Subject: Servo motor for our gantry axes, 30,000 a year

Hello,

We build compact handling axes for a large car maker. It reopens our price every year, so we need an AC servo motor with a holding brake and an absolute encoder that we can afford to keep fitting. We will take 30,000 a year. Our aim is €120 each, with room to come down later. Please avoid parts that tie us to one source where a standard one will do.

Rating: 400 W at 3000 rpm, 102 V and 2.9 A, 1.3 N m continuous. Peak is 3.8 N m at 8.7 A, top speed 6000 rpm. Our amplifier runs on a 200 V supply. A belt pulls the shaft sideways with 245 N at the middle of the key, and the shaft also sees 98 N along its axis.

With the power off, the brake must hold 1.3 N m, hot or cold. It gets 24 V DC, which can sag by 10%. The encoder must give 18 bits a turn over RS-485 on 5 V, and keep counting turns on a 3.6 V battery.

The motor goes on our existing brackets: 60 mm square flange, pilot 50 h7 x 3, four M5 screws on a 70 mm circle. Our screws go in from the motor's side. The shaft is 14 h6, ends 30 mm from the mounting face, and has a keyway 5 wide and 20 long, 3 mm from the tip, and an M4 thread in the end.

Behind the mounting face we have 155 mm, and 47 mm above the shaft's axis, dust caps included. The motor rides on the axis, so keep it under 2.4 kg.

It works in air of up to 40 °C, bolted to an aluminium plate of about 250 x 250 x 12 mm. We need IP65 except where the shaft comes out, and class F insulation. Power, brake and encoder cables unplug separately; we will make plugs to suit your sockets.

Regards,
Purchasing, axis division

The designer's answer:

**What the axis asks**

1. **Load cases.** 400 W at 3000 rpm is 400 / 314 = 1.27 N m, so 1.3 N m is the continuous case and 3.8 N m the peak. The belt acts 17 mm ahead of the mounting face. With bearing centres at 5 and 111 mm behind it, the front bearing carries 245 x 128 / 106 = 296 N and the rear one 51 N.

**Fitting brake and encoder into 155 mm**

2. **Everything sits in line on one shaft.** From the front come flange, stator, brake, rear bearing and encoder: 9 + 61.5 + 44.5 + 23 = 138 mm. An encoder with its own bearings and coupling takes about 45 mm instead of 23, which makes 160 mm and misses the limit. The code disc therefore rides on the motor's shaft.

3. **Three aluminium castings, four long screws.** A single casting round stator and brake would save a joint, but the three phase tails must be soldered from the stator's open rear. Flange, frame and brake housing centre on spigots, and M3 x 114.5 screws pull them together. Zinc would cast as well, but on roughly 0.36 kg of castings it adds 0.36 x (6.6 / 2.7 - 1) = 0.5 kg, too much of the mass limit. The corners are cut back to 19.5 mm from the axis, which leaves an M5 head 8.5 mm across about 0.9 mm of room at the flange's drafted boss.

**Torque from a 55 mm core**

4. **Twelve tooth coils, ten poles.** Coils that span several slots have longer ends, which add length and resistance but no torque. The core is 39.9 mm long with a 33 mm bore. At the magnets' 16 mm radius, rated torque asks 1.3 / (2π x 0.016² x 0.0399) = 20 kPa of shear, which is moderate.

5. **A core that opens for winding.** A closed ring must be wound through its 2.4 mm slot mouths, which leaves much of the slot empty. This core bends open at 0.4 mm bridges, is wound, rolled shut and welded. Each tooth takes 45 turns of 0.6 mm wire: 12.7 mm² of copper in 21.2 mm² inside the liner. Four coils in series give 180 x 0.1064 m x 0.01724 / 0.283 = 1.17 ohm a phase, or 3 x 2.9² x 1.17 = 29.5 W cold.

6. **Heat leaves through a shrink fit.** The core is 55.1 ±0.04 in a 55 H6 seat, so it is at least 0.04 mm tight. Warming takes about 0.033 mm of that. If the core didn't give at all, the tightest pair would stress the frame to 0.14 / 55 x 71,000 = 181 MPa, above the alloy's proof stress of about 160. The core does give, but how much must be worked out before release, since the frame's thin corners take more than this average. If they pass 160 MPa, the core needs a smaller size and a closer tolerance; the fit can go no tighter.

**Holding a stopped axis**

7. **Springs close the brake and 24 V opens it.** A permanent-magnet brake is stronger for its size, but its hold depends on the magnet and its release on a narrow band of current; ours may sag by 10%. Six springs of 8.2 N/mm, pressed 3.5 mm, give 172 N. Two faces at 17.25 mm radius hold 2 x 172 x 0.4 x 0.01725 = 2.4 N m, and 1.8 N m if hot friction falls to 0.3.

8. **Three spacers set the air gap.** They are 7.6 mm long; armature and lined disc take 7.4, which leaves 0.2. The spacers also carry the armature's torque.

**Shaft and bearings**

9. **C45 shaft in stock bearings.** A 6003 in front floats against a wave washer. A 6000 at the rear is fixed, so that heat moves the shaft's front end and not the code disc. At the keyway's inner end at least an 11 mm round remains: 32 x 245 x 10 / (π x 11³) = 19 MPa in bending, or about 31 MPa together with the peak torque. The rear bearing takes 98 N plus the washer's 90 N. Its equivalent load is about 290 N, so its life is (4600 / 290)³ million turns, some 22,000 h at 3000 rpm.

10. **Magnets are glued and wrapped.** At 6000 rpm each 5.9 g magnet pulls 0.0059 x 628² x 0.0147 = 34 N on 323 mm² of bond, about 0.1 MPa. Glass tape backs up the glue and leaves 0.35 mm to the teeth.

**Reading the angle, keeping water out**

11. **Optical disc, adjusted on the motor.** A shim sets the 0.15 mm gap to the grating. The encoder's base can shift 0.4 mm each way until the signals peak, and is then screwed down.

12. **Low rectangular sockets.** A round screwed connector stands 20 mm or more above a body 30 mm high and breaks the 47 mm limit. The highest cap here ends at 42.4 mm. Power contacts are soldered straight to the connection ring, a board that joins the coils; this saves hand-made leads. The earth blade stands 0.8 mm higher than the phase blades, so it meets the plug first.

**How it is made at 30,000 a year**

- Castings: A380, with bearing seats and spigots turned. Their skins need draft, so the frame is about 0.5 mm a side smaller at the front.
- Core sheets: M270-35A, stamped. The stator die also lances the joints.
- Brake magnet: pressed from iron powder with its coil groove, then machined and ground on the pole face.
- Brake disc: stamped steel with a phenolic lining pressed over it and faced afterwards.
- Encoder cover and receptacles: glass-filled PBT, moulded, with gates away from the seals.
- Tie screws: headed and thread-rolled.
- Bought: bearings, magnets, wire, O-rings, code disc, sensor, inserts and small screws.

**Assembly**

1. Wind the core, close and weld it, and solder on the connection ring.
2. Shrink it into the frame, seal the clocking pin's hole, fit earth and power contacts, solder the tails, and pot.
3. Build the rotor, wrap and balance it, then key and bond the brake hub.
4. Build the brake into its housing. Its receptacle plugs into a socket potted beside the coil.
5. Lower this section over the rotor with the brake energised, then press on and retain the rear bearing.
6. Guide on the stator. The front bearing goes on last, since at 35 mm it is wider than the 33 mm bore.
7. Add the flange and tighten the tie screws.
8. Fit and align the encoder, plug in its harness, and close the cover.

For service, four screws free the encoder cover; a loop in the harness lets it lift before it is unplugged. A worn brake lining means opening the motor.

**Check against the brief**

- **1.3 N m at 2.9 A, 102 V:** to be tested. Estimate 1.31 N m at 94 V, a thin margin.
- **3.8 N m at 8.7 A:** to be tested. Estimate 3.80 N m, with nothing to spare, and at 3000 rpm it needs about 116 V. If either torque falls short, the core must be lengthened.
- **6000 rpm:** to be tested. Back EMF is about 85 V at 3000 rpm, so 170 V here; little torque is left on a 200 V supply, and how much must be worked out.
- **245 N and 98 N:** met for strength: 31 MPa at peak torque, tripled for the keyway's notch, is 93 against about 250 for C45 in fatigue; bearings as above. Open for a forward pull: 98 N beats the washer's 90 N, so the shaft shifts by the rear bearing's play and the code disc's gap widens. A stronger washer is needed, and the bearing's life worked out anew.
- **Brake, 1.3 N m:** met by calculation, 1.8 N m hot. Release at 21.6 V is to be tested: estimated pull 280 N against 172 N. The shut brake has about 1° of play.
- **Encoder:** to be tested. Disc and sensor are 18-bit parts; the board's RS-485 link and its turn count on the battery are still to be proved.
- **Flange, shaft, plugs:** met: pilot 50 h7 x 3, holes on 70 mm, shaft 14 h6 x 30 with keyway 5 x 20 and M4, three sockets; from behind, the M5 screw beside the encoder socket can be reached only with a slim hex key.
- **155 mm and 47 mm:** met, 138 and 42.4 mm.
- **2.4 kg:** met on paper. The estimate is 1.8 kg and we declare 2.1; to be weighed.
- **40 °C air, class F:** to be tested. About 59 W through an assumed 1.25 W/K puts the frame at 87 °C and the winding near 102 °C. Wire, film and resin are class F; the PBT insulators must be proved for it. The encoder's JST SH plugs are rated to 85 °C: the heat there must be worked out, and others fitted if it is higher.
- **IP65:** to be tested. The shaft passage is open, as allowed. The frame is only about 1 mm thick at its corners beside both O-rings.
- **No single-source parts:** missed for the code disc, grating and sensor, which have to match each other; bearings, O-rings and small screws are standard. A second maker's matched set must be found and proved in the same space; it may need a board of its own. The model still has only one maker's set.
- **€120:** not costed; parts and assembly must be priced before release. Cast housings, stock bearings, the soldered connection ring and stamped cores serve it.

design.py (build123d, millimetres) builds the pieces and their assembly, and ends with product, the parts list, where each made piece names the folder of its shop programs. Its other words: bodies: what moves as one, the first standing still; joins: how the copies of a body hold; joints: a tree, each at 0 in the pose drawn; after: joints that move first; stops: copies that meet at the end of a range; springs: their two ends; cables: drawn only; order: each copy with the way it comes from, and how far; show: about six seconds of the product at work; stands: false if it is held, hung or bolted down; mounted: what a wall, door or bench holds; in_place: wound, tied or threaded where it sits; carries: the load of its use; yearly: how many are made in a year; spec: the ratings, loads, sizes and flows of such a product; drives: what moves each axis; tools: tool points with their payload; tolerances: datums, sizes and fits that matter, by piece. Part 1 of 3:

FILE: design.py
"""400 W AC servo motor with holding brake and keyway, 60 mm flange.

The motor's own frame looks at it from the rear: Z runs back from the mounting face along the shaft, Y is up.
Names that end in _AT are stations along Z.
"""
from functools import cache
from math import cos, radians, sin, sqrt, tan

from build123d import *


# Outside
SQUARE, CORNER_R = 60, 5
RELIEF, RELIEF_R, EDGE_R = 19.5, 4.5, 1  # the corners make way for the mounting screws
PILOT_D, PILOT_H, PLATE_T = 50, 3, 7  # standard 60 mm servo flange: pilot 50 h7
MOUNT_PCD, MOUNT_D = 70, 5.8  # for M5 screws
FRAME_AT, HOUSING_AT, COVER_AT, LENGTH = 9, 70.5, 115, 138
FRAME_L, HOUSING_L, COVER_L = HOUSING_AT - FRAME_AT, COVER_AT - HOUSING_AT, LENGTH - COVER_AT
TIE_R, TIE_ANGLE, EAR_ANGLE = 31, 59, 31
DRAFT, STOCK, GATE_STOCK = 0.5, 0.5, 1  # draft of the skin; machining stock, and that of the gated face
SLOPE = tan(radians(DRAFT))
M2, M3, M4, M2_CLEAR, M3_CLEAR, M2_SINK = 2, 3, 4, 2.2, 3.4, 4.5
M2_TAP, BLIND_THREAD_L, BLIND_DEPTH = 1.6, 2.8, 3.4  # the connectors' screw holes end inside the wall
LEAD_IN, PRESS, SLIP = 0.3, 0.02, 0.03  # chamfer, interference and play of the fits
GATE_ROOM = 0.6  # free room for the vestige of a moulding's gate

# Bearings and joints
FRONT_BEARING, REAR_BEARING = (17, 35, 10), (10, 26, 8)  # 6003 and 6000, shielded, with C3 clearance: bore, outside, width
REAR_BEARING_AT = COVER_AT - REAR_BEARING[2]
SHAFT_HOLE_D, JOURNAL_FIT = 17.6, 0.005  # the journals are ground to the middle of k5
WAVE_GAP, WAVE_T, WAVE_D, WAVE_BORE = 1, 0.3, 34.5, 28
SHIM_T, SHIM_BORE = 0.2, 19  # DIN 988, picked so that the retainer clamps the rear bearing
FRONT_SPIGOT_D, REAR_SPIGOT_D, SPIGOT_L, SPIGOT_PLAY = 54, 55, 3.5, 0.06
CORD, GLAND_W, GLAND_L, GLAND_LEAD = 1, 0.8, 1.5, 0.25  # O-ring cord, its recess, and the lead-in that opens wider than the ring
RAMP = 1 / tan(radians(30))  # length of a seal's lead-in to its width
DOWEL_D, DOWEL_L, DOWEL_IN, DOWEL_PLAY, DOWEL_ANGLE = 2, 8, 5, 0.1, EAR_ANGLE - 90  # pins in the frame clock the flange and the housing
FLANGE_HUB_R, FLANGE_POCKET_R, FLANGE_FLOOR, FLANGE_RIB = 20, 25.8, 4.5, 2
FRAME_WAIST, EAR_THREAD_L = 20, 7  # where the frame's two cores meet; thread of the cover screws
PAN_HEAD, BUTTON_HEAD, WASHER_T, SMALL_WASHER_T = {M2: (4, 1.6), M3: (5.6, 2.4)}, (5.7, 1.65), 0.4, 0.3  # ISO 7045, ISO 7380: across, high; DIN 137 A
TIE_L, TIE_THREAD_L, TIE_SHANK_D, TIE_CROWN, TIE_RECESS = 114.5, 12, 2.68, 1.2, 1.3  # thread and shank

# Stator: 12 slots, one coil on each tooth; the core is hinged between the teeth and is wound opened out
LAYERS, LAYER_T, STACK_AT = 114, 0.35, 16
STACK_L = LAYERS * LAYER_T
STACK_END = STACK_AT + STACK_L
SLOTS, STATOR_D, STATOR_BORE, SHRINK = 12, 55, 33, 0.1  # the frame still grips the core when both are warmed through
TOOTH_W, SHOE_R, YOKE_R, SLOT_MOUTH, SLOT_FILLET = 4, 17.4, 24.1, 2.4, 0.2
PEG_R, PEG_D, PEG_L = 25.5, 1.2, 1.4  # its hole lies behind the place where the tooth's flux parts
HINGE_R, HINGE_HOLE, HINGE_NOTCH_R, HINGE_NOTCH, SLIT = 26.6, 0.7, 0.8, 0.2, 0.02  # a slit runs from each slot to a hole; the 0.4 bridge behind that bends
SEAM_W, SEAM_FLOOR_R = 1.6, 26.7  # a groove behind each tooth takes its weld bead and the winder's jaws
STATOR_PIN_D, STATOR_PIN_L, STATOR_PIN_AT = 1.5, 4, 54.5  # it runs in the top groove and clocks the core
STATOR_PIN_TOP, SEALANT_L = SEAM_FLOOR_R + 0.1 + STATOR_PIN_L, 0.6  # its hole lies outside the power gasket, and is sealed over the pin
LINER_T, LINER_PLAY, CUFF = 0.125, 0.02, 1.6  # the film stands out by the cuff at both ends
WIRE_D, TURNS = 0.6, 45  # wound in six nested layers
COIL_IN, COIL_OUT, COIL_CORE_W = SHOE_R + LINER_T, YOKE_R - LINER_T, TOOTH_W + 2 * LINER_T
SADDLE_T, SADDLE_R, TOE_T, TOE_TO = 2.1, 0.5, 0.9, 26.4
INNER_CHEEK, OUTER_CHEEK = (0.8, 8.5, 7.8, 4.9), (0.85, 12, 6, 5.9)  # thickness, width at the foot and at the top, height
COIL_END_IN, COIL_END_OUT, LEAD_R, LEAD_SIDE = 4.6, 5.7, 21.8, 2.9
RING_AT, RING_D, RING_BORE, BOARD_T, RING_HOLE = STACK_END + OUTER_CHEEK[3], 53.8, 35.5, 1.6, 0.9  # it lies wholly in the resin
PHASE_PAD, PHASE_PAD_Y = (1.6, 2), 24.2  # lands on its rear face for the tails of the power contacts
POTTING_AT, POTTING_NOSE_AT, POTTING_NOSE_BORE, POTTING_NOSE_R = 10.5, 9.2, 41.4, 25.2

# Rotor: 10 poles
TIP_AT, SHAFT_D, TIP_CHAMFER, SHOULDER_R = -30, 14, 0.7, 0.8
SHOULDER_AT = -PILOT_H - 0.5  # a hub that is pushed home stays clear of the pilot
KEYWAY_W, KEYWAY_DEPTH, KEYWAY_L, KEYWAY_FROM_TIP, KEYWAY_ANGLE = 5, 3, 20, 3, 38  # for a DIN 6885 key 5 x 5 x 20
END_THREAD_L, TAIL_THREAD_L, CENTRE_MOUTH = 15, 8, 0.4
COLLAR_D, CORE_SEAT_D, NECK_D, HUB_SEAT_D, BRAKE_NECK_D, TAIL_D = 22, 19, 16, 14, 12.4, 8
UNDERCUT_W, UNDERCUT_DEPTH = 1, 0.2  # grinding reliefs
BALANCE_D, BALANCE_T = 32, 3.5
CORE_SEAT_AT, CORE_SEAT_END, TAIL_AT, TAIL_END = STACK_AT - BALANCE_T, 60, 114.5, 121
KEY_W, KEY_L, KEY_DEPTH, TAB_DEPTH = 3, 6, 1.8, 1.2  # DIN 6885 key of the brake hub; groove for the laminations
POLES, ROTOR_CORE_R, MAGNET_SEAT_R = 10, 14.6, 13.4
MAGNET_W, MAGNET_T, MAGNET_EDGE, BOND, WRAP_T = 8.1, 2.6, 2.05, 0.05, 0.15

# Brake: spring-applied, 24 V. At 120 C and 21.6 V the magnet pulls 280 N across the new gap, and still opens one worn to 0.3
BRAKE_D, BRAKE_BORE, BRAKE_SEAT_AT, MAGNET_BODY_L = 50.4, 13.2, 105, 26.7
GROOVE_IN, GROOVE_OUT, GROOVE_DEPTH = 12.5, 19.4, 21.7
AIR_GAP, ARMATURE_T, LINING_T, DISC_T, FIXED_PLATE_T = 0.2, 3.8, 1.2, 1.2, 3
POLE_AT = BRAKE_SEAT_AT - MAGNET_BODY_L
ARMATURE_AT = POLE_AT - AIR_GAP - ARMATURE_T
DISC_AT = ARMATURE_AT - LINING_T - DISC_T
FRICTION_AT = DISC_AT - LINING_T
SPACER_D, SPACER_BORE, SPACER_L, NOTCH_W = 5, 3.2, POLE_AT - FRICTION_AT, 5.12
POST_R, POST_ANGLE, POST_THREAD_L = 22.2, 10, 7  # circle of the spacers and springs
SPRINGS, SPRING_ANGLE, POCKET_D, POCKET_DEPTH = 6, POST_ANGLE + 30, 4, 11
SPRING_D, SPRING_WIRE, SPRING_COILS, SPRING_FREE, SPRING_L = 3.8, 0.7, 10, 14.7, POCKET_DEPTH + AIR_GAP  # 29 N each: the brake holds 2.4 N m
LEAD_SLOT_W, LEAD_SLOT_DEPTH, LEAD_SLOT_FROM, LEAD_SLOT_FILL = 6.2, 4.2, 14, 22  # the coil's socket is potted in it
LINING_D, LINING_BORE, LINING_L = 38.5, 30.5, DISC_T + 2 * LINING_T
DISC_D, DISC_NOTCHES, DISC_NOTCH_R = 36, 6, 1.5  # notches in the steel core's rim key the lining
SPLINES, SPLINE_W, SPLINE_ROOT_D, SPLINE_D, SPLINE_PLAY = 6, 5, 23, 27, 0.15  # the shut brake has 1 degree of play
HUB_AT, HUB_L, FIXED_PLATE_BORE = 66.2, 7.4, SPLINE_D + 1.5  # the hub stays clear of an armature that follows a worn lining
KEY_AT, HUB_KEYWAY_TO, HUB_KEYWAY_R = HUB_AT + HUB_L / 2, HUB_SEAT_D / 2 + KEY_W - KEY_DEPTH + 0.4, 0.5
BOBBIN_L, BOBBIN_T, BOBBIN_CONE, BOBBIN_DRAFT, BOBBIN_R, WINDING_R = 21.3, 0.9, 0.2, 0.1, 19.1, 19
BOBBIN_BORE_R = GROOVE_IN + BOND
BARREL_R = BOBBIN_BORE_R + BOBBIN_T
BOBBIN_FILLET, BOBBIN_GATE_R = BOBBIN_T / 2, BOBBIN_R - GATE_ROOM  # root of the cheeks; flat on their rims
BRAKE_STOP_L, BRAKE_STOP_BORE = REAR_BEARING_AT - SHIM_T - BRAKE_SEAT_AT, 22
ROOM_R, ROOM_DRAFT, REAR_WALL_T, REAR_HUB_R, BOSS_D = 26.2, 1, 6.8, 16, 7.5  # inside of the housing
SCREW_R, RETAINER_ANGLE = 17, 90  # circle of the brake's and the retainer's screws
RETAINER_D, RETAINER_BORE, RETAINER_T, RETAINER_EAR = 27.4, 22, 1.5, 6.6

# Encoder; heights are from the housing's rear face
BASE_D, BASE_WALL, DECK_AT, DECK_T, DECK_BORE, BOARD_AT = 44, 1.3, 4.2, 1.3, 15, 12.7  # the skirt clears the retainer's ears by the base's play
BASE_FILLET, BASE_CORNER_R, BASE_PARTING = 0.7, 1, DECK_AT + 0.2  # inside corners on the deck and beside the bosses; where the wall's draft turns
DECK_TOP, BASE_PLAY = DECK_AT + DECK_T, 0.8  # the base is shifted until the read head's signals peak, then screwed down
RECESS_D = BASE_D + BASE_PLAY
FOOT_R, FOOT_ANGLE, FOOT_D = 18.6, 50, 6.6
DRIVER_WAY, SIGHT_W = 6.6, 9  # notches in wall and board over the base's screws; window on the gap at the grating
BOARD_SCREW_R, BOARD_SCREW_ANGLE, BOARD_BOSS_D, BOARD_PILOT, BOARD_HOLE = 18.9, 110, 5, 1.75, 2.5
TRACK_R, LAMP_D, LAMP_L, LAMP_COLLAR, LAMP_COLLAR_T, LAMP_WAY_R, LAMP_WAY_D = 13, 4.6, 3.5, 2.5, 1.1, 18.5, 3
LAMP_LEADS, LAMP_HEADER, LAMP_HEADER_XY = (-0.5, 0.5), (4, 4.2, 2.9), (-0.5, -16.8)  # JST SH, 2 ways
SLEEVE_D, SLEEVE_BORE_L, HUB_SCREW_AT, HUB_RECESS_D, DISC_SEAT_D, DISC_SEAT_T = 13.5, 6.5, 8.7, 6.2, 17, 1.5
CODE_D, CODE_BORE, CODE_T, CODE_AT, CODE_GAP = 31, 12, 1, 9.7, 0.15
CODE_PLAY = 0.3  # on the motor the disc is nudged until its track runs true within 0.004, then its glue is cured
HUB_SHIM_T, HUB_SHIM_D = 0.3, 14  # DIN 988, picked from 0.1 to 0.6 by the gauged heights of grating and disc seat
CODE_SEAT = CODE_AT - HUB_SHIM_T  # on the hub, from its front face
TURN_MAGNET_BORE, TURN_MAGNET_T = 8.4, 1.5
DETECTOR, GRATING_T = (6, 5), 0.3
DETECTOR_T = BOARD_AT - CODE_AT - CODE_T - CODE_GAP - GRATING_T
HEADER, HEADER_XY, HARNESS_PITCH, HARNESS_LOOP_R = (8, 4.2, 2.9), (8, 7), 1, 6.5  # JST SH, 6 ways

# Encoder cover
COVER_INSET = (HOUSING_L + GATE_STOCK) * SLOPE
SCALLOP_R, SCALLOP_BLEND, EAR_T, TAB_T, BACK_T = 3.6, 0.6, 4, 3, 2
ROOM_FLAT, ROOM_DIAGONAL, ROOM_CORNER = 26.6, 24.4, 6  # eight-sided inside
RIM_H, RIM_PLAY, REBATE_W, REBATE_DEPTH = 1.5, 0.1, 1.3, 1
GASKET_W, GASKET_T = 0.9, 1.25
INSERT_D, INSERT_L, INSERT_RIB = 3, 3, (5.5, 1.5)
BRACKET_X, BRACKET_Y = (16, 22.4), 25  # a bracket carries the receptacle's outer screw, clear of a key to the mounting screw

# Connectors: x to the right of the shaft as seen from the front, station, height of the seat above the shaft
POWER, POWER_PAD, POWER_PAD_TOP = (6, 61.25, 31.5), (27, 18.5), 33  # the plate stands 0.3 over its pad to keep its screw holes blind
POWER_PAD_BLEND = 0.6
POWER_PLATE, POWER_SOCKET, POWER_CAP = (25.2, 16.6, 1.8), (15.2, 7.4, 5.5), (6.7, 8.5, 2, 1.8)  # caps: height, dome across, dome high, edge radius
POWER_SCREWS, POWER_PLUG_HOLES = [(-9.8, 5.5), (9.8, -5.5)], [(-9.8, -5.5), (9.8, 5.5)]
BLADE_W, BLADE_T, BLADE_PITCH, BLADE_TOP, EARTH_BLADE_X, EARTH_LEADS_BY = 1.5, 0.6, 2.9, 6.2, 3.6, 0.8  # flat contacts
PHASE_X = {phase: EARTH_BLADE_X - k * BLADE_PITCH for k, phase in enumerate("UVW", 1)}
BARRIER_T, BARRIER_H, POWER_BOSS = 0.9, 2.2, (8.4, 3.6, 1)  # ribs between the blades give 6 mm of creepage
POWER_PEG_XY, POWER_PEG_D, POWER_PEG_L, POWER_PEG_HOLE = (0, -6.2), 1.8, POWER_BOSS[2], 2.5  # it carries the gate, in a dry hole outside the gasket
TAIL_W, TAIL_Y, TAIL_TO = 1.2, RING_AT + BOARD_T + BOND - POWER[1], PHASE_PAD_Y - PHASE_PAD[1] / 2 - POWER[2]
WINDOW, WINDOW_XY, WINDOW_R, WINDOW_DEPTH = (9.8, 7.4), (-2.3, 0.6), 2.1, 6.5
POTTING_END = POWER[1] + WINDOW_XY[1] + WINDOW[1] / 2
EARTH_X, EARTH_POCKET, EARTH_DEPTH, EARTH_THREAD_L = 7.5, 6.2, 2.8, 9.5
EYE_D, EYE_HOLE, EYE_NECK, EYE_BEND_R = 6, 3.2, 3.2, 0.6
SEAL_OUT, SEAL_W, SEAL_GROOVE = 0.45, 0.8, (1.2, 0.8)  # the gasket's middle lies so far outside the pocket
BRAKE_PLUG, BRAKE_TURN = (-9, 80.3, 30.1), -12
BRAKE_PAD, BRAKE_PAD_X = (20, 20), -8  # a milled pad 0.2 high gives the blind screw holes their wall
BRAKE_PLATE, BRAKE_BLOCK, BRAKE_SOCKET, BRAKE_CAP = (18.5, 16.5, 1.8), (17.7, 15.7, 4.7), (9, 7.4, 5.1), (6.3, 7.6, 1.3, 0.6)
BRAKE_SCREW_SEAT, BRAKE_CUTAWAY_R = 2.5, 2.4
BRAKE_SCREWS, BRAKE_INSERTS = [(6.5, -5.8), (-4.7, 5.8)], [(6, 5), (-6, -5)]
BRAKE_PINS, BRAKE_STEM_D, BRAKE_STEM_L = [(-1.25, 0), (1.25, 0)], 7, 5.2
COIL_SOCKET, COIL_SOCKET_AT, BRAKE_PIN_L = (5.2, 2.6, 4.1), -11.7, 20  # the contacts plug into it as the receptacle goes on
ENCODER_PLUG = (-11, 126.5, 29.7)
ENCODER_PLATE, ENCODER_SOCKET, ENCODER_CAP = (25, 23, 3), (17, 14, 4.6), (5.8, 12, 1.2, 1.5)
ENCODER_SCREWS, ENCODER_INSERTS = [(9.8, -7.5), (-8.5, 8.6)], [(9.8, 7.5), (-8.5, -8.6)]  # its own screws on one diagonal, the plug's on the other
ENCODER_PINS, ENCODER_STEM_D, ENCODER_STEM_L = [(x, y) for y in (2, 0, -2) for x in (-2, 0, 2)], 9, 3
SOCKET_WALL, CAP_WALL, CAP_GRIP, STEM_PLAY = 1, 1.1, 0.25, 0.2
PORT_CORD, PORT_GLAND_W, PORT_GLAND_L, PORT_LEAD = 1.5, 1.2, 2, 0.35  # O-rings on the stems
PIN_D, SIGNAL_PIN_D, PIN_L, PIN_GRIP = 1, 0.8, 8.5, 0.08  # the contacts' barbs and crimp barrels are left plain


# ---------------------------------------------------------------- sketches and places that several pieces share
def polar(r, angle):
    return r * cos(radians(angle)), r * sin(radians(angle))


def around(r, count, start):
    return [polar(r, start + k * 360 / count) for k in range(count)]


def level(z, down=False):
    """A sketch plane square to the axis."""
    return Plane(origin=(0, 0, z), x_dir=(1, 0, 0), z_dir=(0, 0, -1 if down else 1))


def seat(place, origin=0, turn=0):
    """The plane that a connector stands on, in a piece whose own origin is at that station."""
    x, station, height = place
    return Plane(Plane(origin=(-x, height, station - origin), x_dir=(-1, 0, 0), z_dir=(0, 1, 0)).location * Rot(0, 0, turn))


def half_section(points):
    """Radius and height of each corner of a round shape."""
    with BuildSketch(Plane.XZ) as section:
        Polygon(*points, align=None)
    return section.sketch


def ring_section(bore, outside, z0, z1, chamfer_bore=0.0):
    r, c = bore / 2, chamfer_bore
    inner = [(r + c, z1), (r, z1 - c), (r, z0 + c), (r + c, z0)] if c else [(r, z1), (r, z0)]
    return half_section([(outside / 2, z0), (outside / 2, z1), *inner])


def body_outline(plane, inset=0.0, pad=False):
    """The square with relieved corners; pad adds the power connector's step."""
    half, relief = SQUARE / 2 - inset, RELIEF - inset
    with BuildSketch(plane) as outline:
        Rectangle(2 * half, 2 * half)
        with GridLocations(2 * relief + SQUARE / 2, 2 * relief + SQUARE / 2, 2, 2):
            RectangleRounded(SQUARE / 2, SQUARE / 2, RELIEF_R + inset, mode=Mode.SUBTRACT)
        if pad:  # the plane looks forward, so the top is at -y
            with Locations((-relief, -half + EDGE_R)):
                Rectangle(POWER_PAD[0], POWER_PAD_TOP - half + EDGE_R, align=(Align.MIN, Align.MAX))
        fillet([v for v in outline.vertices() if max(abs(v.X), abs(v.Y)) > half - 0.01 and min(abs(v.X), abs(v.Y)) > relief - 0.01], EDGE_R - inset)
    return outline.sketch


def octagon(plane, grow=0.0, hole=None):
    """The inside of the encoder cover, grown by an offset; with hole, the band between two offsets."""
    with BuildSketch(plane) as outline:
        Rectangle(2 * (ROOM_FLAT + grow), 2 * (ROOM_FLAT + grow))
        Rectangle(2 * (ROOM_DIAGONAL + grow), 2 * (ROOM_DIAGONAL + grow), rotation=45, mode=Mode.INTERSECT)
        fillet(outline.vertices(), ROOM_CORNER + grow)
        if hole is not None:
            add(octagon(Plane.XY, hole), mode=Mode.SUBTRACT)
    return outline.sketch


def scallop(z, angle, grow=0.0):
    """The way past the cover's corner to the screw at that angle."""
    x, y = polar(TIE_R, angle)
    size = 4 * SCALLOP_R
    out = size / 2 - SCALLOP_R
    with BuildSketch(level(z)) as way:
        with Locations((x + out * (1 if x > 0 else -1), y + out * (1 if y > 0 else -1))):
            RectangleRounded(size + 2 * grow, size + 2 * grow, SCALLOP_R + grow)
    return way.sketch


def slot_corners():
    """One side of a stator slot that lies along X, from its mouth to the middle of its floor."""
    half = 180 / SLOTS
    c, s = cos(radians(half)), sin(radians(half))
    beside = lambda u, v: (u * c + v * s, u * s - v * c)
    return [beside(SHOE_R, (SHOE_R * s - SLOT_MOUTH / 2) / c), beside(SHOE_R, TOOTH_W / 2), beside(YOKE_R, TOOTH_W / 2), (YOKE_R / c, 0)]


def slot_outline():
    """A whole slot with its mouth."""
    side = [(STATOR_BORE / 2 - 1, SLOT_MOUTH / 2), *slot_corners()]
    return [(x, -y) for x, y in side[:-1]] + side[::-1]


def spline(plane, play=0.0):
    """Straight-sided spline of the brake hub."""
    with BuildSketch(plane) as outline:
        with PolarLocations(SPLINE_D / 2, SPLINES, 90):
            Rectangle(SPLINE_D / 2, SPLINE_W + play)
        Circle(SPLINE_D / 2 + play, mode=Mode.INTERSECT)
        Circle(SPLINE_ROOT_D / 2 + play)
    return outline.sketch


def power_window(grow=0.0):
    """The way of the phase contacts through the frame."""
    with BuildSketch() as outline:
        with Locations(WINDOW_XY):
            RectangleRounded(WINDOW[0] + 2 * grow, WINDOW[1] + 2 * grow, WINDOW_R + grow)
    return outline.sketch


def earth_pocket(grow=0.0):
    with BuildSketch() as outline:
        with Locations(((WINDOW_XY[0] + EARTH_X) / 2, 0)):
            SlotCenterToCenter(EARTH_X - WINDOW_XY[0], EARTH_POCKET + 2 * grow)
    return outline.sketch


def port_lead_in(stem_d):
    """A 60 degree countersink that opens the gland wider than its O-ring."""
    r = stem_d / 2 + PORT_GLAND_W + PORT_LEAD
    with BuildPart() as cone:
        Cone(r - 3 / RAMP, r, 3, align=(Align.CENTER, Align.CENTER, Align.MAX))
    return cone.part


def blind_thread():
    """An M2 thread on a flat-bottomed tap hole."""
    with BuildPart() as hole:
        revolve(half_section([(0, 0), (M2 / 2, 0), (M2 / 2, -BLIND_THREAD_L), (M2_TAP / 2, -BLIND_THREAD_L), (M2_TAP / 2, -BLIND_DEPTH), (0, -BLIND_DEPTH)]), Axis.Z)
    return hole.part


# ---------------------------------------------------------------- housings
@cache
def flange_casting():
    top = FRAME_AT + STOCK
    with BuildPart() as casting:
        with BuildSketch(level(-GATE_STOCK)):
            RectangleRounded(SQUARE, SQUARE, CORNER_R)
        extrude(amount=top + GATE_STOCK, taper=1)
        with BuildSketch(level(top, down=True)):
            with GridLocations(2 * RELIEF + SQUARE / 2, 2 * RELIEF + SQUARE / 2, 2, 2):
                RectangleRounded(SQUARE / 2, SQUARE / 2, RELIEF_R)
        extrude(amount=top - PLATE_T, taper=3, mode=Mode.SUBTRACT)
        # pilot and spigot
        revolve(half_section([(0, -PILOT_H), (PILOT_D / 2 + STOCK, -PILOT_H), (PILOT_D / 2 + STOCK + 0.2, 0), (0, 0)]), Axis.Z)
        spigot, end = FRONT_SPIGOT_D / 2 + STOCK, top + SPIGOT_L
        revolve(half_section([(0, FRAME_AT), (spigot + 0.2, FRAME_AT), (spigot, end), (0, end)]), Axis.Z)
        # the pocket round the bearing's hub, and the cored seat
        hub, bore, hole = FRONT_BEARING[2] + STOCK, FRONT_BEARING[1] / 2 - STOCK, SHAFT_HOLE_D / 2 - STOCK
        revolve(half_section([(0, -PILOT_H), (hole, -PILOT_H), (hole - 0.15, -GATE_STOCK), (hole - 0.1, STOCK - WAVE_GAP), (bore - 0.6, STOCK - WAVE_GAP),
                              (bore, hub), (FLANGE_HUB_R, hub), (FLANGE_HUB_R + 0.5, FLANGE_FLOOR + 1), (FLANGE_HUB_R + 1.5, FLANGE_FLOOR),
                              (FLANGE_POCKET_R - 1.6, FLANGE_FLOOR), (FLANGE_POCKET_R - 0.6, FLANGE_FLOOR + 1), (FLANGE_POCKET_R, end), (0, end)]), Axis.Z, mode=Mode.SUBTRACT)
        with BuildSketch(level(0)):
            with PolarLocations((FLANGE_HUB_R + FLANGE_POCKET_R) / 2, 4, 45):
                Rectangle(FLANGE_POCKET_R - FLANGE_HUB_R + 2, FLANGE_RIB + 1)
        extrude(amount=FRAME_AT - 1, taper=3)
        with BuildSketch(level(PLATE_T, down=True)):
            with PolarLocations(MOUNT_PCD / 2, 4, 45):
                Circle(MOUNT_D / 2 - 0.3)
        extrude(amount=PLATE_T + GATE_STOCK, taper=3, mode=Mode.SUBTRACT)
    return casting.part


def make_front_flange():
    far, c = SQUARE, LEAD_IN
    pilot, spigot, bore, hole = PILOT_D / 2, (FRONT_SPIGOT_D - SPIGOT_PLAY) / 2, FRONT_BEARING[1] / 2, SHAFT_HOLE_D / 2
    end, hub = FRAME_AT + SPIGOT_L, FRONT_BEARING[2]
    with BuildPart() as flange:
        add(flange_casting())
        # mounting face and pilot
        revolve(half_section([(pilot - 2, -PILOT_H - 1.5), (far, -PILOT_H - 1.5), (far, 0), (pilot, 0), (pilot, 0.5 - PILOT_H)]), Axis.Z, mode=Mode.SUBTRACT)
        # joint face, spigot, hub, bearing seat and shaft hole
        revolve(half_section([(0, -PILOT_H - 1), (hole, -PILOT_H - 1), (hole, -WAVE_GAP), (bore, -WAVE_GAP), (bore, hub - 0.5), (bore + 0.5, hub), (FLANGE_HUB_R + 1, hub),
                              (FLANGE_HUB_R + 1, end), (spigot - c, end), (spigot, end - 2 * c), (spigot, FRAME_AT), (far, FRAME_AT), (far, end + 2), (0, end + 2)]), Axis.Z, mode=Mode.SUBTRACT)
        with Locations(level(0, down=True)):
            with PolarLocations(MOUNT_PCD / 2, 4, 45):
                Hole(MOUNT_D / 2)
            with PolarLocations(TIE_R, 4, -TIE_ANGLE):
                CounterSinkHole(M3 / 2, M3 / 2 + c, counter_sink_angle=90)
        with Locations(level(FRAME_AT)):
            with Locations(polar(TIE_R, DOWEL_ANGLE)):
                Hole((DOWEL_D + DOWEL_PLAY) / 2, DOWEL_L - DOWEL_IN + 0.5)
    return flange.part


@cache
def frame_casting():
    rear, step = FRAME_L + GATE_STOCK, FRAME_L - POWER_PAD[1]
    with BuildPart() as casting:
        extrude(body_outline(level(rear, down=True), pad=True), amount=rear - step, taper=DRAFT)
        extrude(body_outline(level(step, down=True), (rear - step) * SLOPE), amount=step + STOCK, taper=DRAFT)
        with BuildSketch(Plane.YZ.offset(EDGE_R - RELIEF)):  # blend at the foot of the pad
            with Locations((SQUARE / 2 - (rear - step + POWER_PAD_BLEND) * SLOPE, step)):
                Rectangle(2 * POWER_PAD_BLEND, 2 * POWER_PAD_BLEND)
                with Locations((POWER_PAD_BLEND, -POWER_PAD_BLEND)):
                    Circle(POWER_PAD_BLEND + 0.01, mode=Mode.SUBTRACT)
        extrude(amount=POWER_PAD[0] - 1.5 * EDGE_R)
        revolve(half_section([(0, -STOCK), (FRONT_SPIGOT_D / 2 - 0.3, -STOCK), (STATOR_D / 2 - 1.4, FRAME_WAIST), (STATOR_D / 2 - 0.3, rear), (0, rear)]), Axis.Z, mode=Mode.SUBTRACT)
    return casting.part


def gland(d):
    """Radius and depth of each corner of an O-ring's recess in a bore, from its mouth inward."""
    r = d / 2 + GLAND_W
    return [(r + GLAND_LEAD, 0), (r, GLAND_LEAD * RAMP), (r, GLAND_L), (d / 2 + LEAD_IN, GLAND_L), (d / 2, GLAND_L + LEAD_IN)]


def make_stator_frame():
    shoulder, top = STACK_AT - FRAME_AT, seat(POWER, FRAME_AT)
    with BuildPart() as frame:
        add(frame_casting())
        with BuildSketch(level(0)):
            Circle(SQUARE)
        extrude(amount=FRAME_L, mode=Mode.INTERSECT)
        # stator seat between two O-ring recesses
        revolve(half_section([(0, 0), *gland(FRONT_SPIGOT_D), (FRONT_SPIGOT_D / 2, shoulder), (STATOR_D / 2, shoulder),
                              *[(r, FRAME_L - depth) for r, depth in gland(STATOR_D)[::-1]], (0, FRAME_L)]), Axis.Z, mode=Mode.SUBTRACT)
        with Locations(level(FRAME_L)):
            with PolarLocations(TIE_R, 4, TIE_ANGLE):
                Hole(M3_CLEAR / 2)
        with Locations(*[(*polar(TIE_R, DOWEL_ANGLE), z) for z in (0, FRAME_L)]):
            Cylinder(DOWEL_D / 2, 2 * DOWEL_IN, mode=Mode.SUBTRACT)
        # recess for the power receptacle, pocket of the earth screw, window for the contacts, holes of the core's pin and the receptacle's peg
        with BuildSketch(top):
            RectangleRounded(POWER_PLATE[0] + 0.2, POWER_PLATE[1] + 0.2, 2.6)
        extrude(amount=5, mode=Mode.SUBTRACT)
        extrude(top * earth_pocket(), amount=-EARTH_DEPTH, mode=Mode.SUBTRACT)
        extrude(top * power_window(), amount=-WINDOW_DEPTH, mode=Mode.SUBTRACT)
        with Locations(top):
            with Locations((EARTH_X, 0)):
                Hole(M3 / 2, EARTH_THREAD_L)
            with Locations((-POWER[0], STATOR_PIN_AT - POWER[1])):
                Hole(STATOR_PIN_D / 2, WINDOW_DEPTH)
            with Locations(POWER_PEG_XY):
                Hole(POWER_PEG_HOLE / 2, POWER_PEG_L + GATE_ROOM)
        add([top * Pos(*xy) * blind_thread() for xy in POWER_SCREWS + POWER_PLUG_HOLES], mode=Mode.SUBTRACT)
    return frame.part


@cache
def housing_casting():
    mouth, floor, hub = -SPIGOT_L - STOCK, HOUSING_L - REAR_WALL_T, BRAKE_SEAT_AT - HOUSING_AT - STOCK
    spigot, bore, deep = REAR_SPIGOT_D / 2 + STOCK, REAR_BEARING[1] / 2 - STOCK, ROOM_R - (floor - mouth) * tan(radians(ROOM_DRAFT))
    with BuildPart() as casting:
        extrude(body_outline(level(-GATE_STOCK)), amount=HOUSING_L + GATE_STOCK, taper=DRAFT)
        revolve(half_section([(0, mouth), (spigot, mouth), (spigot + 0.2, 0), (0, 0)]), Axis.Z)
        extrude(octagon(level(HOUSING_L), -RIM_PLAY), amount=RIM_H, taper=3)
        with BuildSketch(level(-GATE_STOCK)):
            with Locations((-BRAKE_PAD_X, BRAKE_PLUG[2] + STOCK)):
                Rectangle(BRAKE_PAD[0], 2, align=(Align.CENTER, Align.MAX))
        extrude(amount=BRAKE_PAD[1] + GATE_STOCK, taper=DRAFT)
        # the brake's room, the cored bearing seat and the encoder's recess
        revolve(half_section([(0, mouth), (ROOM_R, mouth), (deep, floor - 1), (deep - 1, floor), (REAR_HUB_R + 1.3, floor), (REAR_HUB_R + 0.3, floor - 1), (REAR_HUB_R, hub),
                              (bore, hub), (bore - 0.6, HOUSING_L + STOCK), (RECESS_D / 2 - STOCK - 0.2, HOUSING_L + STOCK), (RECESS_D / 2 - STOCK, HOUSING_L + RIM_H), (0, HOUSING_L + RIM_H)]), Axis.Z, mode=Mode.SUBTRACT)
        with BuildSketch(level(floor, down=True)):
            with PolarLocations(SCREW_R, 3, -POST_ANGLE):
                Circle(BOSS_D / 2)
        extrude(amount=floor - hub, taper=4)
    return casting.part


def make_brake_housing():
    far, c = SQUARE, LEAD_IN
    spigot, bore, hub = (REAR_SPIGOT_D - SPIGOT_PLAY) / 2, REAR_BEARING[1] / 2, BRAKE_SEAT_AT - HOUSING_AT
    top = seat(BRAKE_PLUG, HOUSING_AT, BRAKE_TURN)
    with BuildPart() as housing:
        add(housing_casting())
        # joint face and spigot
        revolve(half_section([(0, -SPIGOT_L - 2), (far, -SPIGOT_L - 2), (far, 0), (spigot, 0), (spigot, 2 * c - SPIGOT_L), (spigot - c, -SPIGOT_L), (0, -SPIGOT_L)]), Axis.Z, mode=Mode.SUBTRACT)
        # brake seat, bearing bore and encoder recess
        revolve(half_section([(0, hub - 2), (SCREW_R + BOSS_D / 2, hub - 2), (SCREW_R + BOSS_D / 2, hub), (bore + c, hub), (bore, hub + c), (bore, HOUSING_L - c), (bore + c, HOUSING_L),
                              (RECESS_D / 2, HOUSING_L), (RECESS_D / 2, HOUSING_L + RIM_H - c), (RECESS_D / 2 + c, HOUSING_L + RIM_H), (0, HOUSING_L + RIM_H)]), Axis.Z, mode=Mode.SUBTRACT)
        with Locations(level(HOUSING_L)):
            with Locations(*around(TIE_R, 4, TIE_ANGLE), *around(SCREW_R, 3, POST_ANGLE)):
                Hole(M3_CLEAR / 2)
            with Locations(*around(SCREW_R, 3, RETAINER_ANGLE), *around(FOOT_R, 3, FOOT_ANGLE)):
                Hole(M3 / 2)
        with BuildSketch(level(HOUSING_L)):
            with PolarLocations(TIE_R, 4, EAR_ANGLE):
                Circle(M3 / 2)
        extrude(amount=-EAR_THREAD_L, mode=Mode.SUBTRACT)
        with Locations(polar(TIE_R, DOWEL_ANGLE)):
            Hole((DOWEL_D + DOWEL_PLAY) / 2, DOWEL_L - DOWEL_IN + 0.5)
        # seat, window and screw holes of the brake receptacle
        with BuildSketch(top):
            Circle(BRAKE_PAD[0])
        extrude(amount=1, mode=Mode.SUBTRACT)
        for d, depth in ((BRAKE_STEM_D + 2 * PORT_GLAND_W, PORT_GLAND_L), (BRAKE_STEM_D + STEM_PLAY, 10)):
            with BuildSketch(top):
                Circle(d / 2)
            extrude(amount=-depth, mode=Mode.SUBTRACT)
        add([top * port_lead_in(BRAKE_STEM_D), *[top * Pos(*xy) * blind_thread() for xy in BRAKE_SCREWS]], mode=Mode.SUBTRACT)
    return housing.part


def scallop_way(corner, angle):
    """It ends on a cover screw's ear, or on the tab over a tie screw; the connector's corner is nearly filled."""
    z = EAR_T if angle == EAR_ANGLE else EAR_T + TAB_T if corner else COVER_L - 4.5
    with BuildPart() as way:
        loft([scallop(z, angle + 90 * corner), scallop(COVER_L + 1, angle + 90 * corner, (COVER_L + 1 - z) * 1.2 * SLOPE)], ruled=True)
    return way.part


def tie_cutout(corner):
    with BuildPart() as cutout:
        loft([scallop(0, TIE_ANGLE + 90 * corner, 0.15), scallop(EAR_T, TIE_ANGLE + 90 * corner)], ruled=True)
    return cutout.part


def ridges(part):
    """The sharp edges that run out at the back, beside the scallops."""
    sides = lambda edge: [face.normal_at(edge @ 0.5) for face in part.faces() if edge in face.edges()]
    return [edge for edge in part.edges() if edge.bounding_box().size.Z > TAB_T and edge.bounding_box().max.Z > COVER_L - 0.01 and Vector.get_angle(*sides(edge)) > 5]


def cover_room():
    with BuildPart() as room:
        extrude(octagon(level(0)), amount=COVER_L - BACK_T, taper=0.6)
        fillet(room.edges().group_by(Axis.Z)[-1], 1)
    return room.part


@cache
def make_encoder_cover():
    top = seat(ENCODER_PLUG, COVER_AT)
    with BuildPart() as cover:
        loft([body_outline(level(0), COVER_INSET), body_outline(level(COVER_L), COVER_INSET + COVER_L * SLOPE)], ruled=True)
        add([scallop_way(k, angle) for k in range(4) for angle in (EAR_ANGLE, TIE_ANGLE)], mode=Mode.SUBTRACT)
        fillet(ridges(cover.part), SCALLOP_BLEND)
        fillet(cover.faces().sort_by(Axis.Z)[-1].edges(), 0.3)
        with BuildSketch(top):  # level seat of the receptacle
            with Locations((-7, 0)):
                Rectangle(ENCODER_PLATE[0] / 2 + 7, COVER_L - 1, align=(Align.MIN, Align.CENTER))
        extrude(amount=-1)
        add(scallop_way(0, TIE_ANGLE), mode=Mode.SUBTRACT)
        for z, less in ((EAR_T, 0), (COVER_L, (COVER_L - EAR_T) * 1.1 * SLOPE)):  # bracket in the connector's corner
            with BuildSketch(level(z)) as bracket:
                with Locations((BRACKET_X[0], ENCODER_PLUG[2])):
                    Rectangle(BRACKET_X[1] - BRACKET_X[0] - less, ENCODER_PLUG[2] - BRACKET_Y - less, align=(Align.MIN, Align.MAX))
                fillet(bracket.vertices().group_by(Axis.X)[-1].sort_by(Axis.Y)[0], EDGE_R)
        loft(ruled=True)
        add([tie_cutout(k) for k in range(4)], mode=Mode.SUBTRACT)
        add(cover_room(), mode=Mode.SUBTRACT)
        extrude(octagon(level(0), REBATE_W), amount=REBATE_DEPTH, taper=2, mode=Mode.SUBTRACT)
        with BuildSketch(level(COVER_L - 1, down=True)):  # rib under the inner insert
            with Locations((-ENCODER_PLUG[0] - ENCODER_SCREWS[0][0], -ROOM_FLAT)):
                RectangleRounded(INSERT_RIB[0], 2 * INSERT_RIB[1] + 0.4, 0.8)
        extrude(amount=COVER_L - 1 - RIM_H - 0.2, taper=0.6)
        with Locations(level(EAR_T)):
            with PolarLocations(TIE_R, 4, EAR_ANGLE):
                Hole(M3_CLEAR / 2, EAR_T)
        with BuildSketch(top):
            Circle(ENCODER_STEM_D / 2 + PORT_GLAND_W)
        extrude(amount=-PORT_GLAND_L, mode=Mode.SUBTRACT)
        with BuildSketch(top):
            Circle((ENCODER_STEM_D + STEM_PLAY) / 2 + 0.03)
        extrude(amount=-13, taper=0.6, mode=Mode.SUBTRACT)
        add(top * port_lead_in(ENCODER_STEM_D), mode=Mode.SUBTRACT)
        with BuildSketch(top):
            with Locations(*ENCODER_SCREWS):
                Circle(INSERT_D / 2)
        extrude(amount=-INSERT_L - 0.6, mode=Mode.SUBTRACT)
    return cover.part


def make_cover_gasket():
    with BuildPart() as gasket:
        extrude(octagon(level(0), 0.1 + GASKET_W, hole=0.1), amount=GASKET_T)
    return gasket.part


def cross_recess():
    a, b = M3 / 2, M3 / 8
    quarter = [(a, -b), (a, b), (b, b)]
    return [(x * c - y * s, x * s + y * c) for c, s in ((1, 0), (0, 1), (-1, 0), (0, -1)) for x, y in quarter]


def make_tie_screw():
    """Pan head and cross recess as ISO 7045; the thread is rolled up from a shank of its pitch diameter."""
    (across, high), shank, end = PAN_HEAD[M3], TIE_SHANK_D / 2, TIE_THREAD_L - TIE_L
    with BuildPart() as screw:
        revolve(half_section([(0, -TIE_L), (shank - 0.2, -TIE_L), (M3 / 2, 0.4 - TIE_L), (M3 / 2, end), (shank, end), (shank, 0), (across / 2, 0), (across / 2, high), (0, high)]), Axis.Z)
        fillet(screw.edges().group_by(Axis.Z)[-1], TIE_CROWN)
        with BuildSketch(level(high, down=True)):
            Polygon(*cross_recess(), align=None)
        extrude(amount=TIE_RECESS, mode=Mode.SUBTRACT)
    return screw.part


# ---------------------------------------------------------------- stator
def stator_blank():
    """The lamination before its joints are slit."""
    with BuildSketch() as outline:
        Circle((STATOR_D + SHRINK) / 2)
        Circle(STATOR_BORE / 2, mode=Mode.SUBTRACT)
        with PolarLocations(0, SLOTS, 180 / SLOTS):
            Polygon(*slot_outline(), align=None, mode=Mode.SUBTRACT)
        fillet([v for v in outline.vertices() if SHOE_R < Vector(v).length < YOKE_R + 0.5], SLOT_FILLET)
        with PolarLocations(PEG_R, SLOTS):
            Circle(PEG_D / 2, mode=Mode.SUBTRACT)
        with PolarLocations(SEAM_FLOOR_R + SEAM_W / 2, SLOTS):
            RectangleRounded(SEAM_W, SEAM_W, SLOT_FILLET, mode=Mode.SUBTRACT)
        with PolarLocations(HINGE_R, SLOTS, 180 / SLOTS):
            Circle(HINGE_HOLE / 2, mode=Mode.SUBTRACT)
        with PolarLocations((STATOR_D + SHRINK) / 2 + HINGE_NOTCH_R - HINGE_NOTCH, SLOTS, 180 / SLOTS):
            Circle(HINGE_NOTCH_R, mode=Mode.SUBTRACT)
    return outline.sketch


def core_slits():
    """Angle and outer end of each. The last runs right through: there the core opens, and is welded shut after winding."""
    return [((k + 0.5) * 360 / SLOTS, HINGE_R if k < SLOTS - 1 else STATOR_D / 2) for k in range(SLOTS)]


def make_stator_lamination():
    with BuildPart() as lamination:
        with BuildSketch():
            add(stator_blank())
            for angle, end in core_slits():
                with PolarLocations((YOKE_R + end) / 2, 1, angle):
                    Rectangle(end - YOKE_R, SLIT, mode=Mode.SUBTRACT)
        extrude(amount=LAYER_T)
    return lamination.part


@cache
def make_tooth_insulator():
    """Saddle with two cheeks on the end of the tooth that lies along X. The liners' cuffs lap its flanks and cheeks."""
    with BuildPart() as insulator:
        for to, height in ((YOKE_R + 0.4, SADDLE_T), (TOE_TO, TOE_T)):
            with BuildSketch(Plane.YZ.offset(SHOE_R - 0.4)) as saddle:
                Rectangle(TOOTH_W, height, align=(Align.CENTER, Align.MIN))
                fillet(saddle.vertices().group_by(Axis.Y)[-1], SADDLE_R)
            extrude(amount=to - SHOE_R + 0.4)
        for x, (thick, foot, top, height) in ((SHOE_R - INNER_CHEEK[0] / 2, INNER_CHEEK), (YOKE_R + OUTER_CHEEK[0] / 2, OUTER_CHEEK)):
            for z, width in ((0, foot), (height, top)):
                with BuildSketch(level(z)):
                    with Locations((x, 0)):
                        Rectangle(thick - 2 * z * SLOPE, width)
            loft(ruled=True)
        with Locations((PEG_R, 0)):
            Cone(PEG_D / 2 - 0.1, PEG_D / 2 - 0.02, PEG_L, align=(Align.CENTER, Align.CENTER, Align.MAX))
    return insulator.part


def coil_side(inset=0.0):
    """The half slot beside the tooth that lies along X."""
    half = radians(180 / SLOTS)
    inner, outer, flank, gap = SHOE_R + inset, YOKE_R - inset, TOOTH_W / 2 + inset, (LINER_PLAY + inset) / cos(half)
    return [(inner, flank), (outer, flank), (outer, outer * tan(half) - gap), (inner, inner * tan(half) - gap)]


def make_slot_liner():
    """It lines one side of a tooth. Its flaps are folded over the wound coil and part it from the next; their overlap is left out"""
    with BuildPart() as liner:
        with BuildSketch() as film:
            Polygon(*coil_side(), align=None)
            fillet(film.vertices().group_by(Axis.Y)[0], SLOT_FILLET)
            Polygon(*coil_side(LINER_T), align=None, mode=Mode.SUBTRACT)
        extrude(amount=STACK_L / 2 + CUFF, both=True)
    return liner.part


@cache
def make_stator_coil():
    """The turns round the tooth that lies along X as one body, with both ends led back to the connection ring."""
    with BuildPart() as coil:
        for (x, half), end in zip(coil_side(LINER_T)[2:], (COIL_END_OUT, COIL_END_IN)):
            with BuildSketch(Plane.YZ.offset(x)):
                with Locations((0, STACK_L / 2)):
                    RectangleRounded(2 * half, STACK_L + 2 * end, end - CUFF)
        loft(ruled=True)
        with BuildSketch(Plane.YZ.offset(COIL_IN)):
            with Locations((0, STACK_L / 2)):
                RectangleRounded(COIL_CORE_W, STACK_L + 2 * SADDLE_T, SADDLE_R)
        extrude(amount=COIL_OUT - COIL_IN, mode=Mode.SUBTRACT)
        with BuildSketch(level(STACK_L + 2)):
            with Locations((LEAD_R, -LEAD_SIDE), (LEAD_R, LEAD_SIDE)):
                Circle(WIRE_D / 2)
        extrude(amount=RING_AT + BOARD_T + 0.2 - STACK_END - 2)
    return coil.part


def coil_ends(tooth):
    """Where the two ends of that coil pass through the connection ring."""
    a = radians(tooth * 360 / SLOTS)
    return [(LEAD_R * cos(a) - side * sin(a), LEAD_R * sin(a) + side * cos(a)) for side in (-LEAD_SIDE, LEAD_SIDE)]

def make_connection_ring():
    with BuildPart() as ring:
        with BuildSketch():
            Circle(RING_D / 2)
            Circle(RING_BORE / 2, mode=Mode.SUBTRACT)
            with Locations(*[end for tooth in range(SLOTS) for end in coil_ends(tooth)]):
                Circle(RING_HOLE / 2, mode=Mode.SUBTRACT)
        extrude(amount=BOARD_T)
    return ring.part


TEETH = [Rot(0, 0, k * 360 / SLOTS) for k in range(SLOTS)]
INSULATORS = [end * tooth for end in (Pos(0, 0, STACK_AT) * Rot(180, 0, 0), Pos(0, 0, STACK_END)) for tooth in TEETH]


def make_encapsulation():
    """It covers everything that is live: coils, connection ring, and the contacts up to the receptacle."""
    bore, nose, step, top = STATOR_BORE / 2, POTTING_NOSE_BORE / 2, FRAME_AT + SPIGOT_L + 0.5, seat(POWER)
    with BuildPart() as resin:
        revolve(half_section([(bore, POTTING_AT), (nose, POTTING_AT), (nose + 0.3, POTTING_NOSE_AT), (POTTING_NOSE_R, POTTING_NOSE_AT), (POTTING_NOSE_R + 0.25, step),
                              (FRONT_SPIGOT_D / 2, step), (FRONT_SPIGOT_D / 2, STACK_AT), (bore, STACK_AT)]), Axis.Z)
        revolve(ring_section(STATOR_BORE, STATOR_D, STACK_END, POTTING_END), Axis.Z)
        with BuildSketch(level(STACK_AT)):  # mouths of the slots
            with PolarLocations(SHOE_R, SLOTS, 180 / SLOTS):
                Rectangle(3, SLOT_MOUTH)
            RegularPolygon(SHOE_R, SLOTS, major_radius=False, rotation=180 / SLOTS, mode=Mode.INTERSECT)
            Circle(bore, mode=Mode.SUBTRACT)
        extrude(amount=STACK_L)
        extrude(top * earth_pocket(), amount=-EARTH_DEPTH)
        extrude(top * power_window(), amount=-WINDOW_DEPTH)
        with BuildSketch(level(STACK_AT - CUFF), level(STACK_END)):  # room of the liners' cuffs
            RegularPolygon(YOKE_R + BOND, SLOTS, major_radius=False, rotation=180 / SLOTS)
            RegularPolygon(SHOE_R - BOND, SLOTS, major_radius=False, rotation=180 / SLOTS, mode=Mode.SUBTRACT)
        extrude(amount=CUFF, mode=Mode.SUBTRACT)
        revolve(ring_section(RING_BORE, RING_D, RING_AT, RING_AT + BOARD_T), Axis.Z, mode=Mode.SUBTRACT)
        add([Pos(0, 0, STACK_AT) * tooth * make_stator_coil() for tooth in TEETH], mode=Mode.SUBTRACT)
        add([place * make_tooth_insulator() for place in INSULATORS], mode=Mode.SUBTRACT)
        add([top * make_power_receptacle(), top * EARTH_SEAT * make_earth_contact(), *[top * place * make_power_contact() for place in PHASE_CONTACTS]], mode=Mode.SUBTRACT)
        with Locations(top * EARTH_SEAT):
            Cylinder(EYE_D / 2, EARTH_DEPTH, align=(Align.CENTER, Align.CENTER, Align.MIN), mode=Mode.SUBTRACT)
    return resin.part.solids().sort_by(SortBy.VOLUME)[-1]


def make_core_pin_sealant():
    """A drop that shuts the pin's hole and ends under the receptacle's seat; what runs into the pin's grooves is left out"""
    with BuildPart() as drop:
        Cylinder(STATOR_PIN_D / 2, SEALANT_L, align=(Align.CENTER, Align.CENTER, Align.MIN))
    return drop.part


# ---------------------------------------------------------------- rotor
# Steps of the shaft from the tip back: diameter, where it ends, and whether it is ground
SHAFT_STEPS = [(SHAFT_D, SHOULDER_AT, True), (FRONT_BEARING[0] + JOURNAL_FIT, FRONT_BEARING[2], True), (COLLAR_D, CORE_SEAT_AT, False), (CORE_SEAT_D + 2 * PRESS, CORE_SEAT_END, True),
               (NECK_D, HUB_AT, False), (HUB_SEAT_D - SLIP, HUB_AT + HUB_L, True), (BRAKE_NECK_D, REAR_BEARING_AT, False), (REAR_BEARING[0] + JOURNAL_FIT, TAIL_AT, True), (TAIL_D - PRESS, TAIL_END, True)]
# Reliefs: diameter of the seat, and where the relief begins
SHAFT_RELIEFS = [(FRONT_BEARING[0], FRONT_BEARING[2] - UNDERCUT_W), (CORE_SEAT_D, CORE_SEAT_AT), (HUB_SEAT_D, HUB_AT), (REAR_BEARING[0], REAR_BEARING_AT), (TAIL_D, TAIL_AT)]


def make_shaft():
    points, start = [(0, TIP_AT)], TIP_AT
    for k, (d, end, _) in enumerate(SHAFT_STEPS):
        c = LEAD_IN if k else TIP_CHAMFER
        points += [(d / 2 - c, start), (d / 2, start + c)] if d <= COLLAR_D and k <= 2 else [(d / 2, start)]
        points += [(d / 2, end - c), (d / 2 - c, end)] if k >= 2 else [(d / 2, end)]
        start = end
    with BuildPart() as shaft:
        revolve(half_section([*points, (0, TAIL_END)]), Axis.Z)
        fillet([e for e in shaft.edges().filter_by(GeomType.CIRCLE) if abs(e.radius - SHAFT_D / 2) < 0.01 and abs(e.arc_center.Z - SHOULDER_AT) < 0.01], SHOULDER_R)
        for d, z in SHAFT_RELIEFS:
            revolve(ring_section(d - 2 * UNDERCUT_DEPTH, d + 0.1, z, z + UNDERCUT_W), Axis.Z, mode=Mode.SUBTRACT)
        # output keyway, groove for the laminations' tabs, keyway of the brake hub
        for floor, z0, z1, width in shaft_keyways():
            with BuildSketch(Plane(origin=(0, floor, (z0 + z1) / 2), x_dir=(0, 0, 1), z_dir=(0, 1, 0))):
                SlotOverall(z1 - z0, width)
            extrude(amount=KEYWAY_DEPTH + 1, mode=Mode.SUBTRACT)
        with Locations(level(TIP_AT, down=True)):
            CounterSinkHole(M4 / 2, M4 / 2 + CENTRE_MOUTH, END_THREAD_L, counter_sink_angle=60)
        with Locations(level(TAIL_END)):
            CounterSinkHole(M3 / 2, M3 / 2 + CENTRE_MOUTH, TAIL_THREAD_L, counter_sink_angle=60)
    return shaft.part


def shaft_keyways():
    """Floor, both ends and width of each."""
    return [(SHAFT_D / 2 - KEYWAY_DEPTH, TIP_AT + KEYWAY_FROM_TIP, TIP_AT + KEYWAY_FROM_TIP + KEYWAY_L, KEYWAY_W),
            (CORE_SEAT_D / 2 - TAB_DEPTH, STACK_AT - KEY_W / 2, CORE_SEAT_END + KEY_W, KEY_W),
            (HUB_SEAT_D / 2 - KEY_DEPTH, KEY_AT - KEY_L / 2, KEY_AT + KEY_L / 2, KEY_W)]


def make_rotor_lamination():
    with BuildPart() as lamination:
        with BuildSketch():
            Circle(ROTOR_CORE_R)
            with PolarLocations(MAGNET_SEAT_R, POLES, 90):
                Rectangle(MAGNET_T, MAGNET_W + 2 * BOND, align=(Align.MIN, Align.CENTER), mode=Mode.SUBTRACT)
            Circle(CORE_SEAT_D / 2, mode=Mode.SUBTRACT)
            with Locations((0, CORE_SEAT_D / 2 - TAB_DEPTH + 0.1)):
                Rectangle(KEY_W - 0.1, 2, align=(Align.CENTER, Align.MIN))
        extrude(amount=LAYER_T)
    return lamination.part


def make_rotor_magnet():
    """Flat on its seat, with a crown that nearly follows the air gap. Its width is matched to the slots' mouths against cogging."""
    y = MAGNET_W / 2
    with BuildPart() as magnet:
        with BuildSketch():
            with BuildLine():
                Polyline((MAGNET_EDGE, -y), (0, -y), (0, y), (MAGNET_EDGE, y))
                ThreePointArc((MAGNET_EDGE, y), (MAGNET_T, 0), (MAGNET_EDGE, -y))
            make_face()
        extrude(amount=STACK_L, dir=(0, 0, 1))
    return magnet.part


def plain_ring(bore, outside, length, chamfer_bore=0.0):
    with BuildPart() as ring:
        revolve(ring_section(bore, outside, 0, length, chamfer_bore), Axis.Z)
    return ring.part


def make_magnet_wrap():
    crown = 2 * (MAGNET_SEAT_R + MAGNET_T)
    return plain_ring(crown, crown + 2 * WRAP_T, STACK_L)


def make_balance_ring():
    with BuildPart() as ring:
        with BuildSketch():
            Circle(BALANCE_D / 2)
            Circle(CORE_SEAT_D / 2, mode=Mode.SUBTRACT)
        extrude(amount=BALANCE_T)
        chamfer(ring.edges().filter_by(GeomType.CIRCLE), LEAD_IN)
    return ring.part


def make_hub_key():
    with BuildPart() as key:
        with BuildSketch(Plane(origin=(0, 0, 0), x_dir=(0, 0, 1), z_dir=(0, 1, 0))):
            SlotOverall(KEY_L, KEY_W)
        extrude(amount=KEY_W)
    return key.part


# ---------------------------------------------------------------- brake
def hub_keyway():
    with BuildSketch() as keyway:
        RectangleRounded(KEY_W + SLIP, HUB_KEYWAY_TO, HUB_KEYWAY_R, align=(Align.CENTER, Align.MIN))
    return keyway.sketch


def make_brake_hub():
    """It slips on against the shaft's shoulder, with retaining compound: the key takes the torque, and no press fit strains the sinter."""
    with BuildPart() as hub:
        extrude(spline(level(0)), amount=HUB_L)
        fillet(hub.edges().filter_by(Axis.Z), 0.4)
        revolve(half_section([(SPLINE_D / 2 - 0.6, HUB_L), (SPLINE_D / 2 + 0.6, HUB_L - 0.7), (SPLINE_D / 2 + 0.6, HUB_L)]), Axis.Z, mode=Mode.SUBTRACT)
        with Locations(level(0, down=True)):
            CounterSinkHole(HUB_SEAT_D / 2, HUB_SEAT_D / 2 + LEAD_IN, counter_sink_angle=90)
        extrude(hub_keyway(), amount=HUB_L, mode=Mode.SUBTRACT)
    return hub.part


@cache
def make_brake_disc():
    with BuildPart() as disc:
        with BuildSketch() as outline:
            Circle(DISC_D / 2)
            with PolarLocations(DISC_D / 2, DISC_NOTCHES):
                Circle(DISC_NOTCH_R, mode=Mode.SUBTRACT)
            add(spline(Plane.XY, SPLINE_PLAY), mode=Mode.SUBTRACT)
            fillet([v for v in outline.vertices() if not LINING_BORE / 2 < Vector(v).length < DISC_D / 2 - 0.01], 0.5)
        extrude(amount=DISC_T)
    return disc.part


def make_brake_lining(stock=0.0):
    """Pressed round the rim of the steel core and then finished on both faces, so that one size counts in the air gap."""
    with BuildPart() as lining:
        revolve(ring_section(LINING_BORE, LINING_D, -stock, LINING_L + stock), Axis.Z)
        with Locations((0, 0, LINING_T)):
            add(make_brake_disc(), mode=Mode.SUBTRACT)
    return lining.part


def make_fixed_plate():
    with BuildPart() as plate:
        with BuildSketch():
            Circle(BRAKE_D / 2)
            Circle(FIXED_PLATE_BORE / 2, mode=Mode.SUBTRACT)
            with PolarLocations(POST_R, 3, POST_ANGLE):
                Circle(M3_CLEAR / 2, mode=Mode.SUBTRACT)
        extrude(amount=FIXED_PLATE_T)
    return plate.part


def make_armature():
    """Its notches slide on the spacers."""
    with BuildPart() as armature:
        with BuildSketch() as outline:
            Circle(BRAKE_D / 2)
            with PolarLocations(POST_R + NOTCH_W / 2, 3, POST_ANGLE):
                SlotCenterToCenter(NOTCH_W, NOTCH_W, mode=Mode.SUBTRACT)
            fillet([v for v in outline.vertices() if Vector(v).length > BRAKE_D / 2 - 0.01 and abs(v.Y) > 0.01], 1.5)
            Circle(BRAKE_BORE / 2, mode=Mode.SUBTRACT)
        extrude(amount=ARMATURE_T)
    return armature.part


def make_brake_spacer():
    return plain_ring(SPACER_BORE, SPACER_D, SPACER_L)


def make_brake_spring():
    return plain_ring(SPRING_D - 2 * SPRING_WIRE, SPRING_D, SPRING_L)


def lead_slot(to=BRAKE_D / 2):
    """It lies straight under the brake receptacle."""
    with BuildSketch() as slot:
        with Locations((-BRAKE_PLUG[0], LEAD_SLOT_FROM)):
            Rectangle(LEAD_SLOT_W, to - LEAD_SLOT_FROM, align=(Align.CENTER, Align.MIN))
    return slot.sketch


def make_magnet_body():
    """The pole face is at z = 0. The collar at the back centres it in the bearing's bore and stops the bearing."""
    back, stop, collar = MAGNET_BODY_L, MAGNET_BODY_L + BRAKE_STOP_L, (REAR_BEARING[1] - SLIP) / 2
    with BuildPart() as body:
        revolve(half_section([(BRAKE_BORE / 2, 0), (GROOVE_IN, 0), (GROOVE_IN, GROOVE_DEPTH), (GROOVE_OUT, GROOVE_DEPTH), (GROOVE_OUT, 0), (BRAKE_D / 2, 0), (BRAKE_D / 2, back),
                              (collar, back), (collar, stop - LEAD_IN), (collar - LEAD_IN, stop), (BRAKE_STOP_BORE / 2, stop), (BRAKE_STOP_BORE / 2 - 0.3, back), (BRAKE_BORE / 2, back)]), Axis.Z)
        for r, count, angle, d, z0, z1 in ((POST_R, SPRINGS, SPRING_ANGLE, POCKET_D, 0, POCKET_DEPTH), (POST_R, 3, POST_ANGLE, M3, 0, POST_THREAD_L), (SCREW_R, 3, POST_ANGLE, M3, GROOVE_DEPTH, back)):
            with BuildSketch(level(z0)):
                with PolarLocations(r, count, angle):
                    Circle(d / 2)
            extrude(amount=z1 - z0, mode=Mode.SUBTRACT)
        extrude(lead_slot(), amount=LEAD_SLOT_DEPTH, mode=Mode.SUBTRACT)
    return body.part
